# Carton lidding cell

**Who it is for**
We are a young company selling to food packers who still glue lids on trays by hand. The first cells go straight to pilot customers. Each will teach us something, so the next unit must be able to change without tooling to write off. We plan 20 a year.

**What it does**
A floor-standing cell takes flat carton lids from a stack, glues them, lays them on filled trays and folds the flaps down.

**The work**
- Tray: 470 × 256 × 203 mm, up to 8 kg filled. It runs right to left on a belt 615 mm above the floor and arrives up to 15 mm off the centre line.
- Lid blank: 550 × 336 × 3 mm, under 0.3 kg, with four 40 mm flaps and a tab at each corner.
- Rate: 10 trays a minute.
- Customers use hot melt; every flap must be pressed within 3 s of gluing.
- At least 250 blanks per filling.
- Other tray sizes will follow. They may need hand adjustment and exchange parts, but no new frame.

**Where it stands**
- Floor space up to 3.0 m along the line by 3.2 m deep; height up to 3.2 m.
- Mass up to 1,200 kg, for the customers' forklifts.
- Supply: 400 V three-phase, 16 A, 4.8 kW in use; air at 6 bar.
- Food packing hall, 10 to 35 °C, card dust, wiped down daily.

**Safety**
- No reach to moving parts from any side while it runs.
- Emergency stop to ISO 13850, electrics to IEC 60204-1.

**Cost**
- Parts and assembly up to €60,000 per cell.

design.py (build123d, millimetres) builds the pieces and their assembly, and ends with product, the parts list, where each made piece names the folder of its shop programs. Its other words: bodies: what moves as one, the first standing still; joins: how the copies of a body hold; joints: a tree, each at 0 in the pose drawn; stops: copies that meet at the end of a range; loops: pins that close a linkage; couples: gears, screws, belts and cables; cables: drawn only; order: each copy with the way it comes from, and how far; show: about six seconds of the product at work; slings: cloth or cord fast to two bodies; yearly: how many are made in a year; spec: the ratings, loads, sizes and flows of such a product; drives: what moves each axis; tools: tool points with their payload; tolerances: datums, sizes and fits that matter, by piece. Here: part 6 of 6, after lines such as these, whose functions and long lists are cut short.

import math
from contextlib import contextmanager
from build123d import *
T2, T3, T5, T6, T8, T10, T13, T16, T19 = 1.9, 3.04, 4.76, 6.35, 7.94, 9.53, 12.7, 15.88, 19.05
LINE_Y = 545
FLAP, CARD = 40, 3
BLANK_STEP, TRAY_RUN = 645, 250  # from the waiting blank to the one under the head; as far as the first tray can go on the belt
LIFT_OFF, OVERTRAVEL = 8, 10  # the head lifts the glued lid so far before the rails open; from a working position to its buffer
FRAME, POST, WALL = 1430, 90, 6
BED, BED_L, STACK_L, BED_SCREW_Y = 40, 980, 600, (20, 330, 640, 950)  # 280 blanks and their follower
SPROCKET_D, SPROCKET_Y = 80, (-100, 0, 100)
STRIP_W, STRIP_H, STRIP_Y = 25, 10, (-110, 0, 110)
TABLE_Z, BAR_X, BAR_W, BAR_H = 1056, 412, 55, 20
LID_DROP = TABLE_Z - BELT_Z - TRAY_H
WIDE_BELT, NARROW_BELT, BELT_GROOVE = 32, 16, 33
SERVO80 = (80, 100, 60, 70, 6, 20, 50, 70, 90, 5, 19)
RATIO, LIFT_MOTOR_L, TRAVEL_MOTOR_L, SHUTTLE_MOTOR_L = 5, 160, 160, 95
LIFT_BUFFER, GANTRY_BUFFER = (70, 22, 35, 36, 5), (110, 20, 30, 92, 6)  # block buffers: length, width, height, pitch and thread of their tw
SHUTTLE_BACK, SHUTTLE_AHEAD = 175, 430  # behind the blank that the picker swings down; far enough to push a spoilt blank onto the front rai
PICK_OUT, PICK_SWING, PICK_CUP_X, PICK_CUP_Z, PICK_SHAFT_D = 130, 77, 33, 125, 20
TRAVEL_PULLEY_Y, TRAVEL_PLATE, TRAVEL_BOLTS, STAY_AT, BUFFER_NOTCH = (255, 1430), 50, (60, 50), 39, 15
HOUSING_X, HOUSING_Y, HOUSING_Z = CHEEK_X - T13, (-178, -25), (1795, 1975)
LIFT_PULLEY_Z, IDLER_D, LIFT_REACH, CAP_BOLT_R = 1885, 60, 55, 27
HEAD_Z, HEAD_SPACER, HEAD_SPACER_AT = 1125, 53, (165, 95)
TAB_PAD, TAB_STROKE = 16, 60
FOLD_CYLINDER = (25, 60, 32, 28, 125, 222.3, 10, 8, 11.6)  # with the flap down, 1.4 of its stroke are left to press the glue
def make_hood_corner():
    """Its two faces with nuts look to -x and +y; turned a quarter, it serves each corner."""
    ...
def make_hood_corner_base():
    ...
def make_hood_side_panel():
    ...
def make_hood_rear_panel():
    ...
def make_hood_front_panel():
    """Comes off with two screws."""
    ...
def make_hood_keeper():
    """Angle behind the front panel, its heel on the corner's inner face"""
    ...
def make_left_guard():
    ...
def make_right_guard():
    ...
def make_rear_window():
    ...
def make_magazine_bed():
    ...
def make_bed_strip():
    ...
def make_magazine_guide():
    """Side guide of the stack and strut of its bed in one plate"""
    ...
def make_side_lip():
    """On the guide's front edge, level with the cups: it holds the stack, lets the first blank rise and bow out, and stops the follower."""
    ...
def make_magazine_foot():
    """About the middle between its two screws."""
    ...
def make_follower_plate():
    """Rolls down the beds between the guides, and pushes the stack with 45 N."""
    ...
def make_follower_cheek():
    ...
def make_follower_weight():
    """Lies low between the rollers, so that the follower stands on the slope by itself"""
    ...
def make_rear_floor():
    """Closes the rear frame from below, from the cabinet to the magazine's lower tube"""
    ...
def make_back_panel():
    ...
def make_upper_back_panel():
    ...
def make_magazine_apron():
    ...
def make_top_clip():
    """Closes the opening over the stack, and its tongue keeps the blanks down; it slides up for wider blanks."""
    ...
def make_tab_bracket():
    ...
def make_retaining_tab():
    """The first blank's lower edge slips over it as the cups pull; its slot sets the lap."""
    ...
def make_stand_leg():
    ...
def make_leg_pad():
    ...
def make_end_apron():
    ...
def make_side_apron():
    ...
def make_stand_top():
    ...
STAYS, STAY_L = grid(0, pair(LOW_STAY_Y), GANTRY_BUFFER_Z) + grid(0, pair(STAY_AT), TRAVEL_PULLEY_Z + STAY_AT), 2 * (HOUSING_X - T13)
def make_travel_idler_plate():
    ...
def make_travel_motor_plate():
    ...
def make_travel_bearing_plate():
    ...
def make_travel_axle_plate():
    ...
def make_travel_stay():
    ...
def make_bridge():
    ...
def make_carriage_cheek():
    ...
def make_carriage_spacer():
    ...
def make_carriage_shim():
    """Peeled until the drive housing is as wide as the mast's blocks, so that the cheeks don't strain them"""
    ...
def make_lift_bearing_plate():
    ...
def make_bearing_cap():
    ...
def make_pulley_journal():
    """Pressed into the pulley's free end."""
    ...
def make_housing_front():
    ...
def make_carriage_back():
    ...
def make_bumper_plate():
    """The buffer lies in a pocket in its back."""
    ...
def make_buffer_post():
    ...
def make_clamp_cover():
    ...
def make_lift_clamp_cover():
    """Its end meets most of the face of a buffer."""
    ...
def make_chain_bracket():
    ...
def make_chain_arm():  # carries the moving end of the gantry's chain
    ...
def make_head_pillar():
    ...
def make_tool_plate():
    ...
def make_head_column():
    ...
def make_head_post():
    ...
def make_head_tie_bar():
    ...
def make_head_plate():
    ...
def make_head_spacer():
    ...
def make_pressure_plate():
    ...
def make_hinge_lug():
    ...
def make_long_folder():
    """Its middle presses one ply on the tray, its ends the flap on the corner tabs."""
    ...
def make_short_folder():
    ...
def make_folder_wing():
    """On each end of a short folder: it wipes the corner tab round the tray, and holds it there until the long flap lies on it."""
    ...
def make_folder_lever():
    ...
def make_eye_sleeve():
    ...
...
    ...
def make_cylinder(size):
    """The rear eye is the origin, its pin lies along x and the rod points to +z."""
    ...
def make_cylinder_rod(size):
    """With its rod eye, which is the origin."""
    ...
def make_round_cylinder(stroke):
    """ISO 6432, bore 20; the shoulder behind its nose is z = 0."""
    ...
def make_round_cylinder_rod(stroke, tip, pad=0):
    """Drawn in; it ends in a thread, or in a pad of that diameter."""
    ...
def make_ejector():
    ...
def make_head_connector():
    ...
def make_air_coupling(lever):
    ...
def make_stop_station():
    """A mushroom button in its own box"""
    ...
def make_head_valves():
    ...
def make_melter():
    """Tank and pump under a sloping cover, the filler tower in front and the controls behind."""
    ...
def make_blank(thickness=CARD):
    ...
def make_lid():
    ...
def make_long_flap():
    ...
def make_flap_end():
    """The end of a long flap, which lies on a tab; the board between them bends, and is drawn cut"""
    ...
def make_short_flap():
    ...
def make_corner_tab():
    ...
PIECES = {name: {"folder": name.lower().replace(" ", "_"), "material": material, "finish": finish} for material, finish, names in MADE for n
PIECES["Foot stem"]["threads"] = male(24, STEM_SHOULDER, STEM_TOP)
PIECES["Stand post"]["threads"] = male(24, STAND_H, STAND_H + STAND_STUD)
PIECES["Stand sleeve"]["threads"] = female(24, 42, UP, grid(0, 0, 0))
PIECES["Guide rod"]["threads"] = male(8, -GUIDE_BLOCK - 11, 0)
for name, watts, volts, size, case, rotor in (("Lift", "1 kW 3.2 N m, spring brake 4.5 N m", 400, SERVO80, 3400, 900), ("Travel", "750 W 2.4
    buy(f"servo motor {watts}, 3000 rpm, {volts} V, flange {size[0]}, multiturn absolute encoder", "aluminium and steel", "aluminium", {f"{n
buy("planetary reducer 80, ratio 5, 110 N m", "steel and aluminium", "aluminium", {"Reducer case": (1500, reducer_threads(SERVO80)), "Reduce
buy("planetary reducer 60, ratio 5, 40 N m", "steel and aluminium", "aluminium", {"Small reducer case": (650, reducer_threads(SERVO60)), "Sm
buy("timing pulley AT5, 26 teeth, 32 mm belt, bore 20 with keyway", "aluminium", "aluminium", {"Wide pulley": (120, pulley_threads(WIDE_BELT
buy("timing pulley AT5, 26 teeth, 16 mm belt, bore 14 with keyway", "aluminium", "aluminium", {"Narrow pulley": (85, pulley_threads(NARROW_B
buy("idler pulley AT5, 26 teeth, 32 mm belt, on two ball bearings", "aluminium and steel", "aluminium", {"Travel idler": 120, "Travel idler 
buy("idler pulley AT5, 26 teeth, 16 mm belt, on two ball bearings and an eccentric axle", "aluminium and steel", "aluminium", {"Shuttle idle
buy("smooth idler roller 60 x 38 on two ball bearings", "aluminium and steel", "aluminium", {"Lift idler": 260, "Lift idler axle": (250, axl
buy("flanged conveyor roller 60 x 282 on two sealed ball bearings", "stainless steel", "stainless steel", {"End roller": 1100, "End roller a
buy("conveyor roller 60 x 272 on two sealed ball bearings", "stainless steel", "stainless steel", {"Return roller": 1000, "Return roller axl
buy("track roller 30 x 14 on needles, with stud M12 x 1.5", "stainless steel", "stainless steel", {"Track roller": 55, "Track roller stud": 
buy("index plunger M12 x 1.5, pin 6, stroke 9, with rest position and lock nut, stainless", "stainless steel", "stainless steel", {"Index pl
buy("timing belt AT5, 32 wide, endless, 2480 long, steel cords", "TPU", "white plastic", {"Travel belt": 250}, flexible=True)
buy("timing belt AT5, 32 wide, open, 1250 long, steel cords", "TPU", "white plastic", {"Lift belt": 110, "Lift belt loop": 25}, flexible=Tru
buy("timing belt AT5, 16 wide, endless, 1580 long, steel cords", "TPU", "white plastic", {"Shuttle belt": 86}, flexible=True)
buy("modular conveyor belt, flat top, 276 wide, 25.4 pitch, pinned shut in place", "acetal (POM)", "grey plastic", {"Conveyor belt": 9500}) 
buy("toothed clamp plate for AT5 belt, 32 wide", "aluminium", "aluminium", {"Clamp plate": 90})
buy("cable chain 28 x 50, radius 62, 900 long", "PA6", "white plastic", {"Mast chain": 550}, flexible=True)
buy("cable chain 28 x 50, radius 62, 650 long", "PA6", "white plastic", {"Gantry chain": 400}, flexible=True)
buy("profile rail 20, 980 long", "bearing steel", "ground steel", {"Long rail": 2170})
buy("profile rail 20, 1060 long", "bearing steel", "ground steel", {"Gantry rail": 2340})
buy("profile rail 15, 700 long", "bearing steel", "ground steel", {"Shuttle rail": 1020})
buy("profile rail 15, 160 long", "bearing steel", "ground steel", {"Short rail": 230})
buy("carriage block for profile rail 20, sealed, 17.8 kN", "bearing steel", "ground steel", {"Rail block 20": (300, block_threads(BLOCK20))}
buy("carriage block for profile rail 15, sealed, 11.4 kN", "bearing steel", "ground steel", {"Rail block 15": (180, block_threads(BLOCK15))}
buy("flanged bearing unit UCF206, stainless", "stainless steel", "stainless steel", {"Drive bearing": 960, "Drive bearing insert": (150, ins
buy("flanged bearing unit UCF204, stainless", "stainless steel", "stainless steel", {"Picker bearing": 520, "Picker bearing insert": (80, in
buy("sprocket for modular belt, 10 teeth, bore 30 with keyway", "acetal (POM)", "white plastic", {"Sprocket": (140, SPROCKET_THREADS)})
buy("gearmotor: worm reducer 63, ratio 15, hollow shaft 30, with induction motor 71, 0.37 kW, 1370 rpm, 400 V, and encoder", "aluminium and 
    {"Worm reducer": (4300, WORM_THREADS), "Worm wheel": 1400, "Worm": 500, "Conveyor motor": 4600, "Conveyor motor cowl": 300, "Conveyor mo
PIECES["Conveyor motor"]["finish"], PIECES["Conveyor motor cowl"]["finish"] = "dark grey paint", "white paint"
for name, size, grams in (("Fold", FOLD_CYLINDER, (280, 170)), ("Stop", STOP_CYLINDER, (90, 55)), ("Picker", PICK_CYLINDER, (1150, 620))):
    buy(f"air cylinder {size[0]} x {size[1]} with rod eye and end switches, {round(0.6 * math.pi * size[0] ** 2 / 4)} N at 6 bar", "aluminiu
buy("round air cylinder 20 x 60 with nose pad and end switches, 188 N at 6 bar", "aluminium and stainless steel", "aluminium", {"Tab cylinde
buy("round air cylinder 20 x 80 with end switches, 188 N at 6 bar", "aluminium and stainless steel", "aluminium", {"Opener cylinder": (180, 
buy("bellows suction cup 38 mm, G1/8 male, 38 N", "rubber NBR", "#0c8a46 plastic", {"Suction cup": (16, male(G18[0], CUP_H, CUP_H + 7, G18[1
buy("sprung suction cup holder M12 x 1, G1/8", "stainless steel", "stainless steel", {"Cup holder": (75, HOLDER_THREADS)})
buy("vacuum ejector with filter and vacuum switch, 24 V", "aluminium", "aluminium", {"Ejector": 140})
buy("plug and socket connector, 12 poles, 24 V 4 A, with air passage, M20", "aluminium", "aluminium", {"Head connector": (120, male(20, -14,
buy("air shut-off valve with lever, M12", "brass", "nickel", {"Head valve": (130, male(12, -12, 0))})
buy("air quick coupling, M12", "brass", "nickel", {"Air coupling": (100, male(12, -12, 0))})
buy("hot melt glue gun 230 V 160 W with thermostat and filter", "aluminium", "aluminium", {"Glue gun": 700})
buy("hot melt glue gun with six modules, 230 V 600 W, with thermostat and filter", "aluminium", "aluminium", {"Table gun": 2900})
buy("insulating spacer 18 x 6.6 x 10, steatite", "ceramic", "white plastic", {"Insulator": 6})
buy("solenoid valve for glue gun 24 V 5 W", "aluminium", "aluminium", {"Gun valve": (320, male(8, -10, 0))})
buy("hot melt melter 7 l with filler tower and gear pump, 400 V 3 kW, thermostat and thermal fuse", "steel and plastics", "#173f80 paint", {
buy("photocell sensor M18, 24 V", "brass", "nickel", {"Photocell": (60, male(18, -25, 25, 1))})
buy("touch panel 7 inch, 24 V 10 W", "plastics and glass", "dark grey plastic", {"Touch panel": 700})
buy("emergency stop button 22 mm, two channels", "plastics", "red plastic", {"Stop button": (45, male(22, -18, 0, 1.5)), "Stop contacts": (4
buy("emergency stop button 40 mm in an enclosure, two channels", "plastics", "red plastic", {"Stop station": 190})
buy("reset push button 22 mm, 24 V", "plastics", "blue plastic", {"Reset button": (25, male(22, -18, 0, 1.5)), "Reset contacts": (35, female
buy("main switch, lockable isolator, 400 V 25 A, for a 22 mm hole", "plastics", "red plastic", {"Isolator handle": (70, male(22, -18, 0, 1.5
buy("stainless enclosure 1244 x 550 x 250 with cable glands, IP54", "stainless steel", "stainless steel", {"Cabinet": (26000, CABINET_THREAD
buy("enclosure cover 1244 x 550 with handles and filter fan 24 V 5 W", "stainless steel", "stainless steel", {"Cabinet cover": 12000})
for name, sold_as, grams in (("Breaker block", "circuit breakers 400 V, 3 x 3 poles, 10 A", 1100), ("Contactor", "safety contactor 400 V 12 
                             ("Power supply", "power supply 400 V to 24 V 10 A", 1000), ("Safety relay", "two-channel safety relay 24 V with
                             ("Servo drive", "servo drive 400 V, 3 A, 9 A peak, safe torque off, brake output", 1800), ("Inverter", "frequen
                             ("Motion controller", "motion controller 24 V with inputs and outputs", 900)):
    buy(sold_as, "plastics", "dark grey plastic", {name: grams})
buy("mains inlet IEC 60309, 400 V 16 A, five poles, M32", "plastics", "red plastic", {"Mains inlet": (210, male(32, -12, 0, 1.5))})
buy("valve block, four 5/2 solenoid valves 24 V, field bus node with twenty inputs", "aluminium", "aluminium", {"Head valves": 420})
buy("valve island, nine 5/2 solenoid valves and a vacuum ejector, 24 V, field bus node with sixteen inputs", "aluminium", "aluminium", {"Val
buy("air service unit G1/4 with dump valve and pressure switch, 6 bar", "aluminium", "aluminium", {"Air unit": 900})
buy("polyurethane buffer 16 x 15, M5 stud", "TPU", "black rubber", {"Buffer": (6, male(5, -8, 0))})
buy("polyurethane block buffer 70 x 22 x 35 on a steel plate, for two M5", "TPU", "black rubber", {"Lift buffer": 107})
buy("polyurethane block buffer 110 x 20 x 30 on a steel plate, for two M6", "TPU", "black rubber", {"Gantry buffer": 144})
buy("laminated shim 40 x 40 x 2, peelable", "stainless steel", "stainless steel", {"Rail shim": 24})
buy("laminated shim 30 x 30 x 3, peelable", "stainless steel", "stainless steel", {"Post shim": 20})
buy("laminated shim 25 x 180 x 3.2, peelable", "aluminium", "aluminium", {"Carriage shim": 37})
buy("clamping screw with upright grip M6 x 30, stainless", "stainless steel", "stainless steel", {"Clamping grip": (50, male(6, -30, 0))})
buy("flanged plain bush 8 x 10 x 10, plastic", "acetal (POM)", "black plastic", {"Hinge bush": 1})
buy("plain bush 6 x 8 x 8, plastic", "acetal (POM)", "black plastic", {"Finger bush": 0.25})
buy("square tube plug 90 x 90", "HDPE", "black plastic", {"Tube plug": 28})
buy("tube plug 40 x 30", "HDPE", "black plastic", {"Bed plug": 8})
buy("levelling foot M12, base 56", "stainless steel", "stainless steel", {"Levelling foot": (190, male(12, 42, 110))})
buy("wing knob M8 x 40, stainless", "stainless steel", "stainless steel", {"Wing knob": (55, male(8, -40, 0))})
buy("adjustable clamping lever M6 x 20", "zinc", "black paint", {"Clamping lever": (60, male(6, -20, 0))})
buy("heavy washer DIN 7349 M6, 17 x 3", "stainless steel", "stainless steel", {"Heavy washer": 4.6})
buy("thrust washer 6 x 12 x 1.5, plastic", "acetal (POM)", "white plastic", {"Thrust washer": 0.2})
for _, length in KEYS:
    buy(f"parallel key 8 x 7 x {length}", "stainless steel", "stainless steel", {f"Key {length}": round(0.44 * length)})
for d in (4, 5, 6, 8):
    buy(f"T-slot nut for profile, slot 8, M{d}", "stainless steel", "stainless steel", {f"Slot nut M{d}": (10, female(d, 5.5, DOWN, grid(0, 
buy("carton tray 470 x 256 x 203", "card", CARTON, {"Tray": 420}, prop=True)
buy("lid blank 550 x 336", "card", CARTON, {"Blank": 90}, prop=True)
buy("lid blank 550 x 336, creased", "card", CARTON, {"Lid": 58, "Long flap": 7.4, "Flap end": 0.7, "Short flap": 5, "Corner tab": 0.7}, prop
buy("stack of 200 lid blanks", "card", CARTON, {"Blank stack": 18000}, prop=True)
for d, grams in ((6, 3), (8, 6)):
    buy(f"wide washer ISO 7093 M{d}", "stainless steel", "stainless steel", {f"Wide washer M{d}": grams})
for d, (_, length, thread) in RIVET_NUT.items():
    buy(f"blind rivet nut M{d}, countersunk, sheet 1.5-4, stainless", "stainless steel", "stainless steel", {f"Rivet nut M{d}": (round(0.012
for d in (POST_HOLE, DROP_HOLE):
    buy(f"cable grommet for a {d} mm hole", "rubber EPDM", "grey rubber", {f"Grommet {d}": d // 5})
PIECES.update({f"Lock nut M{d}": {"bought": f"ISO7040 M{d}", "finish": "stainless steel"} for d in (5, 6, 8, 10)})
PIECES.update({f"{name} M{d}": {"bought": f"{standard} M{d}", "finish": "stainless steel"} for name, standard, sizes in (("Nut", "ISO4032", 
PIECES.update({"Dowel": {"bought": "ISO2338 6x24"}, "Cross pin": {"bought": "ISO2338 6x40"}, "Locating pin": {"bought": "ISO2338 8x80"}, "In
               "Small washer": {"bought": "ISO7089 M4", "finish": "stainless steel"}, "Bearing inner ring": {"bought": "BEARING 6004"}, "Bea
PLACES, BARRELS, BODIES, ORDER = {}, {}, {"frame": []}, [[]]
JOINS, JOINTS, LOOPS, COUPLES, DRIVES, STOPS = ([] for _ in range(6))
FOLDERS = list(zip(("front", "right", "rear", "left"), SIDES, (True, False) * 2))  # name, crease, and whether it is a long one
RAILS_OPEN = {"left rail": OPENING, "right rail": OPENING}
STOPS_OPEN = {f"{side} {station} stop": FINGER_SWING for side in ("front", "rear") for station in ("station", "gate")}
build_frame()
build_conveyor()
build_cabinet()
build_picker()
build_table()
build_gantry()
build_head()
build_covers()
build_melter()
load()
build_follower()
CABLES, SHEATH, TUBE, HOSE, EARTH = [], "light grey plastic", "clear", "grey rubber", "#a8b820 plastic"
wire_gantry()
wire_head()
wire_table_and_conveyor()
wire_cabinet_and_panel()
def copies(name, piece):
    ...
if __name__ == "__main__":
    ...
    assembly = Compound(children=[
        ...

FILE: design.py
        *copies("Wide pulley", make_pulley(WIDE_BELT, SERVO80[5], -1)),  # Wide pulley
        *copies("Pulley journal", make_pulley_journal()),  # Pulley journal
        *copies("Bearing inner ring", make_bearing_ring(20, 27)),  # Bearing inner ring
        *copies("Bearing outer ring", make_bearing_ring(27.1, 42)),  # Bearing outer ring
        *copies("Lift idler", make_plain_idler(IDLER_D, WIDE_BELT + 6)),  # Lift idler
        *copies("Lift idler axle", make_idler_axle(WIDE_BELT + 6, T13 - HOUSING_X, HOUSING_X - T13, 8)),  # Lift idler axle
        *copies("Lift bearing plate", make_lift_bearing_plate()),  # Lift bearing plate
        *copies("Bearing cap", make_bearing_cap()),  # Bearing cap
        *copies("Carriage spacer", make_carriage_spacer()),  # Carriage spacer
        *copies("Carriage shim", make_carriage_shim()),  # Carriage shim
        *copies("Carriage cheek", make_carriage_cheek()),  # Carriage cheek
        *copies("Carriage back", make_carriage_back()),  # Carriage back
        *copies("Bumper plate", make_bumper_plate()),  # Bumper plate
        *copies("Bridge", make_bridge()),  # Bridge
        *copies("Buffer post", make_buffer_post()),  # Buffer post
        *copies("Clamp plate", make_clamp_plate()),  # Clamp plate
        *copies("Lift belt", make_lift_belt()),  # Lift belt
        *copies("Lift belt loop", make_lift_belt_loop()),  # Lift belt loop
        *copies("Lift clamp cover", make_lift_clamp_cover()),  # Lift clamp cover
        *copies("Housing front", make_housing_front()),  # Housing front
        *copies("Lift motor", make_servo_case(SERVO80, LIFT_MOTOR_L)),  # Lift motor
        *copies("Lift motor rotor", make_servo_rotor(SERVO80, LIFT_MOTOR_L)),  # Lift motor rotor
        *copies("Travel idler plate", make_travel_idler_plate()),  # Travel idler plate
        *copies("Travel stay", make_travel_stay()),  # Travel stay
        *copies("Lift buffer", make_block_buffer(LIFT_BUFFER)),  # Lift buffer
        *copies("Gantry buffer", make_block_buffer(GANTRY_BUFFER)),  # Gantry buffer
        *copies("Travel motor plate", make_travel_motor_plate()),  # Travel motor plate
        *copies("Travel motor", make_servo_case(SERVO80, TRAVEL_MOTOR_L)),  # Travel motor
        *copies("Travel motor rotor", make_servo_rotor(SERVO80, TRAVEL_MOTOR_L)),  # Travel motor rotor
        *copies("Travel idler", make_toothed_idler(WIDE_BELT)),  # Travel idler
        *copies("Travel idler axle", make_idler_axle(WIDE_BELT + 6, -STAY_L / 2, STAY_L / 2, 8)),  # Travel idler axle
        *copies("Clamp cover", make_clamp_cover()),  # Clamp cover
        *copies("Travel belt", make_endless_belt(WIDE_BELT, TRAVEL_PULLEY_Y[1] - TRAVEL_PULLEY_Y[0])),  # Travel belt
        *copies("Travel axle plate", make_travel_axle_plate()),  # Travel axle plate
        *copies("Travel bearing plate", make_travel_bearing_plate()),  # Travel bearing plate
        *copies("Chain bracket", make_chain_bracket()),  # Chain bracket
        *copies("Mast chain", make_chain(MAST_CHAIN, 1)),  # Mast chain
        *copies("Chain arm", make_chain_arm()),  # Chain arm
        *copies("Gantry chain", make_chain(GANTRY_CHAIN, -1)),  # Gantry chain
        *copies("Head plate", make_head_plate()),  # Head plate
        *copies("Head column", make_head_column()),  # Head column
        *copies("Head post", make_head_post()),  # Head post
        *copies("Ejector", make_ejector()),  # Ejector
        *copies("Head valves", make_head_valves()),  # Head valves
        *copies("Head tie bar", make_head_tie_bar()),  # Head tie bar
        *copies("Long folder", make_long_folder()),  # Long folder
        *copies("Folder lever", make_folder_lever()),  # Folder lever
        *copies("Hinge lug", make_hinge_lug()),  # Hinge lug
        *copies("Hinge bush", make_hinge_bush()),  # Hinge bush
        *copies("Finger bush", make_finger_bush()),  # Finger bush
        *copies("Fold cylinder", make_cylinder(FOLD_CYLINDER)),  # Fold cylinder
        *copies("Fold cylinder rod", make_cylinder_rod(FOLD_CYLINDER)),  # Fold cylinder rod
        *copies("Eye sleeve", make_eye_sleeve()),  # Eye sleeve
        *copies("Short folder", make_short_folder()),  # Short folder
        *copies("Folder wing", make_folder_wing()),  # Folder wing
        *copies("Head spacer", make_head_spacer()),  # Head spacer
        *copies("Pressure plate", make_pressure_plate()),  # Pressure plate
        *copies("Tab cylinder", make_round_cylinder(TAB_STROKE)),  # Tab cylinder
        *copies("Tab cylinder rod", make_round_cylinder_rod(TAB_STROKE, 38, TAB_PAD)),  # Tab cylinder rod
        *copies("Tool plate", make_tool_plate()),  # Tool plate
        *copies("Locating pin", make_dowel(80, 8)),  # Locating pin
        *copies("Head pillar", make_head_pillar()),  # Head pillar
        *copies("Head valve", make_air_coupling(True)),  # Head valve
        *copies("Head connector", make_head_connector()),  # Head connector
        *copies("Air coupling", make_air_coupling(False)),  # Air coupling
        *copies("Hood corner", make_hood_corner()),  # Hood corner
        *copies("Hood corner base", make_hood_corner_base()),  # Hood corner base
        *copies("Tube plug", make_tube_plug(POST, POST)),  # Tube plug
        *copies("Hood side panel", make_hood_side_panel()),  # Hood side panel
        *copies("Hood rear panel", make_hood_rear_panel()),  # Hood rear panel
        *copies("Hood keeper", make_hood_keeper()),  # Hood keeper
        *copies("Nut M8", make_nut(8)),  # Nut M8
        *copies("Hood front panel", make_hood_front_panel()),  # Hood front panel
        *copies("Rear floor", make_rear_floor()),  # Rear floor
        *copies("Tab bracket", make_tab_bracket()),  # Tab bracket
        *copies("Retaining tab", make_retaining_tab()),  # Retaining tab
        *copies("Magazine apron", make_magazine_apron()),  # Magazine apron
        *copies("Magazine bed", make_magazine_bed()),  # Magazine bed
        *copies("Magazine guide", make_magazine_guide()),  # Magazine guide
        *copies("Side lip", make_side_lip()),  # Side lip
        *copies("Magazine foot", make_magazine_foot()),  # Magazine foot
        *copies("Bed strip", make_bed_strip()),  # Bed strip
        *copies("Bed plug", make_tube_plug(BED, BED - STRIP_H)),  # Bed plug
        *copies("Back panel", make_back_panel()),  # Back panel
        *copies("Top clip", make_top_clip()),  # Top clip
        *copies("Upper back panel", make_upper_back_panel()),  # Upper back panel
        *copies("Stop station", make_stop_station()),  # Stop station
        *copies("Left guard", make_left_guard()),  # Left guard
        *copies("Rear window", make_rear_window()),  # Rear window
        *copies("Right guard", make_right_guard()),  # Right guard
        *copies("Stand top", make_stand_top()),  # Stand top
        *copies("Stand leg", make_stand_leg()),  # Stand leg
        *copies("Leg pad", make_leg_pad()),  # Leg pad
        *copies("End apron", make_end_apron()),  # End apron
        *copies("Side apron", make_side_apron()),  # Side apron
        *copies("Levelling foot", make_levelling_foot()),  # Levelling foot
        *copies("Melter", make_melter()),  # Melter
        *copies("Blank stack", make_blank(STACK_L)),  # Blank stack
        *copies("Blank", make_blank()),  # Blank
        *copies("Lid", make_lid()),  # Lid
        *copies("Long flap", make_long_flap()),  # Long flap
        *copies("Flap end", make_flap_end()),  # Flap end
        *copies("Short flap", make_short_flap()),  # Short flap
        *copies("Corner tab", make_corner_tab()),  # Corner tab
        *copies("Follower plate", make_follower_plate()),  # Follower plate
        *copies("Follower cheek", make_follower_cheek()),  # Follower cheek
        *copies("Follower weight", make_follower_weight()),  # Follower weight
        *copies("Track roller stud", make_track_roller_stud()),  # Track roller stud
        *copies("Index plunger", make_index_plunger()),  # Index plunger
        *copies("Index plunger pin", make_index_plunger_pin()),  # Index plunger pin
        *copies("Track roller", make_track_roller()),  # Track roller

        *copies("Button screw M4x8", make_button_screw(4, 8)),  # Button screw M4x8
        *copies("Button screw M4x10", make_button_screw(4, 10)),  # Button screw M4x10
        *copies("Button screw M5x14", make_button_screw(5, 14)),  # Button screw M5x14
        *copies("Button screw M6x12", make_button_screw(6, 12)),  # Button screw M6x12
        *copies("Button screw M6x16", make_button_screw(6, 16)),  # Button screw M6x16
        *copies("Button screw M6x25", make_button_screw(6, 25)),  # Button screw M6x25
        *copies("Button screw M8x12", make_button_screw(8, 12)),  # Button screw M8x12
        *copies("Button screw M8x16", make_button_screw(8, 16)),  # Button screw M8x16
        *copies("Button screw M8x20", make_button_screw(8, 20)),  # Button screw M8x20
        *copies("Button screw M8x25", make_button_screw(8, 25)),  # Button screw M8x25
        *copies("Cap screw M4x12", make_cap_screw(4, 12)),  # Cap screw M4x12
        *copies("Cap screw M4x16", make_cap_screw(4, 16)),  # Cap screw M4x16
        *copies("Cap screw M4x20", make_cap_screw(4, 20)),  # Cap screw M4x20
        *copies("Cap screw M5x10", make_cap_screw(5, 10)),  # Cap screw M5x10
        *copies("Cap screw M5x12", make_cap_screw(5, 12)),  # Cap screw M5x12
        *copies("Cap screw M5x16", make_cap_screw(5, 16)),  # Cap screw M5x16
        *copies("Cap screw M5x20", make_cap_screw(5, 20)),  # Cap screw M5x20
        *copies("Cap screw M5x22", make_cap_screw(5, 22)),  # Cap screw M5x22
        *copies("Cap screw M5x25", make_cap_screw(5, 25)),  # Cap screw M5x25
        *copies("Cap screw M5x30", make_cap_screw(5, 30)),  # Cap screw M5x30
        *copies("Cap screw M5x40", make_cap_screw(5, 40)),  # Cap screw M5x40
        *copies("Cap screw M5x45", make_cap_screw(5, 45)),  # Cap screw M5x45
        *copies("Cap screw M6x10", make_cap_screw(6, 10)),  # Cap screw M6x10
        *copies("Cap screw M6x12", make_cap_screw(6, 12)),  # Cap screw M6x12
        *copies("Cap screw M6x16", make_cap_screw(6, 16)),  # Cap screw M6x16
        *copies("Cap screw M6x20", make_cap_screw(6, 20)),  # Cap screw M6x20
        *copies("Cap screw M6x25", make_cap_screw(6, 25)),  # Cap screw M6x25
        *copies("Cap screw M6x30", make_cap_screw(6, 30)),  # Cap screw M6x30
        *copies("Cap screw M6x35", make_cap_screw(6, 35)),  # Cap screw M6x35
        *copies("Cap screw M6x60", make_cap_screw(6, 60)),  # Cap screw M6x60
        *copies("Cap screw M8x16", make_cap_screw(8, 16)),  # Cap screw M8x16
        *copies("Cap screw M8x20", make_cap_screw(8, 20)),  # Cap screw M8x20
        *copies("Cap screw M8x30", make_cap_screw(8, 30)),  # Cap screw M8x30
        *copies("Cap screw M8x40", make_cap_screw(8, 40)),  # Cap screw M8x40
        *copies("Cap screw M8x90", make_cap_screw(8, 90)),  # Cap screw M8x90
        *copies("Cap screw M10x20", make_cap_screw(10, 20)),  # Cap screw M10x20
        *copies("Cap screw M10x25", make_cap_screw(10, 25)),  # Cap screw M10x25
        *copies("Cap screw M10x35", make_cap_screw(10, 35)),  # Cap screw M10x35
        *copies("Countersunk screw M4x12", make_countersunk_screw(4, 12)),  # Countersunk screw M4x12
        *copies("Countersunk screw M4x25", make_countersunk_screw(4, 25)),  # Countersunk screw M4x25
        *copies("Countersunk screw M5x16", make_countersunk_screw(5, 16)),  # Countersunk screw M5x16
        *copies("Countersunk screw M5x20", make_countersunk_screw(5, 20)),  # Countersunk screw M5x20
        *copies("Countersunk screw M5x60", make_countersunk_screw(5, 60)),  # Countersunk screw M5x60
        *copies("Countersunk screw M6x16", make_countersunk_screw(6, 16)),  # Countersunk screw M6x16
        *copies("Countersunk screw M6x20", make_countersunk_screw(6, 20)),  # Countersunk screw M6x20
        *copies("Countersunk screw M6x25", make_countersunk_screw(6, 25)),  # Countersunk screw M6x25
        *copies("Lock nut M5", make_lock_nut(5)),  # Lock nut M5
        *copies("Lock nut M6", make_lock_nut(6)),  # Lock nut M6
        *copies("Lock nut M8", make_lock_nut(8)),  # Lock nut M8
        *copies("Lock nut M10", make_lock_nut(10)),  # Lock nut M10
        *copies("Rivet nut M5", make_rivet_nut(5)),  # Rivet nut M5
        *copies("Rivet nut M6", make_rivet_nut(6)),  # Rivet nut M6
        *copies("Set screw M5x6", make_set_screw(5, 6)),  # Set screw M5x6
        *copies("Set screw M6x6", make_set_screw(6, 6)),  # Set screw M6x6
        *copies("Set screw M6x8", make_set_screw(6, 8)),  # Set screw M6x8
        *copies("Shoulder screw 6x8", make_shoulder_screw(6, 8)),  # Shoulder screw 6x8
        *copies("Shoulder screw 6x10", make_shoulder_screw(6, 10)),  # Shoulder screw 6x10
        *copies("Shoulder screw 6x16", make_shoulder_screw(6, 16)),  # Shoulder screw 6x16
        *copies("Shoulder screw 8x12", make_shoulder_screw(8, 12)),  # Shoulder screw 8x12
        *copies("Shoulder screw 8x20", make_shoulder_screw(8, 20)),  # Shoulder screw 8x20
        *copies("Shoulder screw 8x70", make_shoulder_screw(8, 70)),  # Shoulder screw 8x70
        *copies("Slot nut M4", make_slot_nut(4)),  # Slot nut M4
        *copies("Slot nut M5", make_slot_nut(5)),  # Slot nut M5
        *copies("Slot nut M6", make_slot_nut(6)),  # Slot nut M6
        *copies("Slot nut M8", make_slot_nut(8)),  # Slot nut M8
        *copies("Thin nut M12", make_thin_nut(12)),  # Thin nut M12
        *copies("Thin nut M24", make_thin_nut(24)),  # Thin nut M24
    ])

ON_BLANK = TABLE_Z + CARD - HEAD_Z  # the lift at which the cups lie on a blank
folders = lambda angle, *names: {f"{name} folder": angle for name in names or [name for name, *_ in FOLDERS]}
tab_pushers = lambda stroke: {f"tab pusher {k}": stroke for k in (1, 2, 3, 4)}
tabs = lambda angle: {f"{name} tab {k}": angle for name in ("left", "right") for k in (1, 2)}
LONG_FLAPS = {f"{name} flap{end}": 90 for name in ("front", "rear") for end in ("", " end 1", " end 2")}
# The shuttle takes each blank from the picker to its waiting place. Once a tray stands in the station, the head draws the blank over the table gun (0.8 s),
# lifts it, lowers it and folds it (1.8 s): the glue is pressed within 2.5 s. The guns at the infeed add a bead only to a tray that runs through the open gate.
SHOW = [({**folders(90), "lift": ON_BLANK + 40}, 0.3), ({"lift": ON_BLANK}, 0.15),
        ({"lift": ON_BLANK + LIFT_OFF, "lid": -LIFT_OFF}, 0.1), (RAILS_OPEN, 0.25), ({"lift": ON_BLANK - LID_DROP, "lid": LID_DROP}, 0.45),
        (tab_pushers(32), 0.1), ({**tab_pushers(36), **tabs(55)}, 0.05), ({**tab_pushers(40), **tabs(90)}, 0.05), (tab_pushers(TAB_STROKE), 0.07), (tab_pushers(0), 0.2),
        (folders(60, "left", "right"), 0.07), ({**folders(0, "left", "right"), "left flap": 90, "right flap": 90}, 0.2),
        (folders(60, "front", "rear"), 0.07), ({**folders(0, "front", "rear"), **LONG_FLAPS}, 0.2), (folders(0), 0.4), (folders(90), 0.2),
        ({"lift": 0, **STOPS_OPEN}, 0.5),
        ({"travel": BLANK_STEP, "left rail": 0, "right rail": 0, "conveyor": math.degrees(2 * TRAY_RUN / SPROCKET_D), **{f"tray {k}": TRAY_RUN for k in (1, 2, 3, 4)}}, 0.8),
        ({"lift": ON_BLANK}, 0.2), ({"travel": 0, "blank": BLANK_STEP, "shuttle": -SHUTTLE_BACK}, 0.8),
        ({"lift": 0, "picker": PICK_SWING}, 0.5), ({"shuttle": 0}, 0.3), ({"picker": 0}, 0.5)]

product = {
    "name": "Carton lidding gantry cell",
    "yearly": 20,
    "pieces": {name: piece for name, piece in PIECES.items() if name in PLACES},
    "bodies": BODIES,
    "joins": JOINS,
    "joints": JOINTS,
    "stops": STOPS,
    "loops": LOOPS,
    "couples": COUPLES,
    "drives": DRIVES,
    "tools": [{"on": "Pressure plate-1", "at": [0, LINE_Y, HEAD_Z], "payload_kg": 0.3}],
    "slings": [["Mast chain-1", "mast", "carriage"], ["Gantry chain-1", "frame", "carriage"]],  # cable chains of hinged links, each drawn as one flexible piece
    # Rails: 400 V three-phase, 16 A, from the mains inlet through the isolator and the breakers; 24 V, 10 A, from the power supply; air, 6 bar, from the air unit.
    # Lift motor (3 A, 9 A peak) with its brake (24 V, 0.5 A): servo drive 1, a 9 mm power cable (4 x 1.5 + 2 x 0.75 mm2) and a 6 mm encoder cable, up the left rear post and through the gantry chain.
    # Travel motor (2.2 A, 6.6 A peak) with its brake: servo drive 2, like cables, up the same post. Shuttle motor (1.2 A, 3.6 A peak): servo drive 3, 8 mm and 6 mm, over the cabinet.
    # Drives 1 and 2 limit their motors' current to 1300 N of belt pull, under the 1350 N that twelve teeth bear; the mast needs 600 N.
    # Drive 3 limits its motor's to 400 N, under the 450 N that the eight teeth in the shuttle's clamp bear.
    # Conveyor motor (1.1 A) and its encoder: the inverter, 9 mm and 5 mm, out of the cabinet's floor. Melter (4.5 A): its own breaker, 10 mm; each heated hose carries the leads of its gun's heater.
    # Melter ready, low level and fault: controller inputs; its pump's release: a contact of the safety relay; all in one 7 mm cable from the terminal block.
    # Head valves, vacuum switches and the head's end switches (24 V, 0.6 A): the motion controller, one 7 mm field bus and supply cable beside the 8 mm air tube, through both chains and down the mast.
    # Valve island with its cylinders' end switches (24 V, 0.8 A): the controller, a like cable. Dump valve (0.2 A): the safety relay, 4 mm: controller inputs, 4 and 5 mm.
    # Infeed gun valves (0.2 A each): controller outputs timed by the belt's encoder, 4 mm; a 6 mm tube feeds each, and another goes on to its gun. Two valves of the island fire the table gun's beads and stitches.
    # A cylinder's twin tube and its end switches' lead are drawn as one line
    # Touch panel (24 V, 0.5 A): the controller, 8 mm, up the right rear post. The cabinet's fan (24 V, 0.2 A) hangs on the terminal block.
    # The drives and the inverter take the field bus and torque-off in one chain. Earth: from the terminal block's bar to cabinet, cover, frame and conveyor; motors and melter have theirs in their cables.
    # The front is open: the line that the cell stands in must close it with a fence or a light curtain, wired to the safety relay.
    # Three stop buttons (operator's box, both sides of the magazine): two channels each, in series, in 5 mm cables to the safety relay; the reset button shares the first cable.
    # The relay at once vents the air, stops the melter's pump and has the drives brake; 0.3 s later it cuts their torque and drops both contactors.
    # Without power the spring brakes hold the mast and stop the gantry within 70 mm.
    "cables": CABLES,
    "order": ORDER[0],  # screws in moving bodies, in the drives and in the plastic strips are set with medium thread lock, which no step names
    "show": [{"move": move, "seconds": seconds} for move, seconds in SHOW],
    "tolerances": {"together": [["Mast", "Mast flange"], ["Picker shaft", "Picker arm"], ["Picker shaft", "Picker crank"], ["Head column", "Head plate"], ["Head column", "Tool plate"], ["Tool plate", "Mast flange"]]},
    "spec": {"grams": 1040000, "volts": 400, "watts": 4800},
}
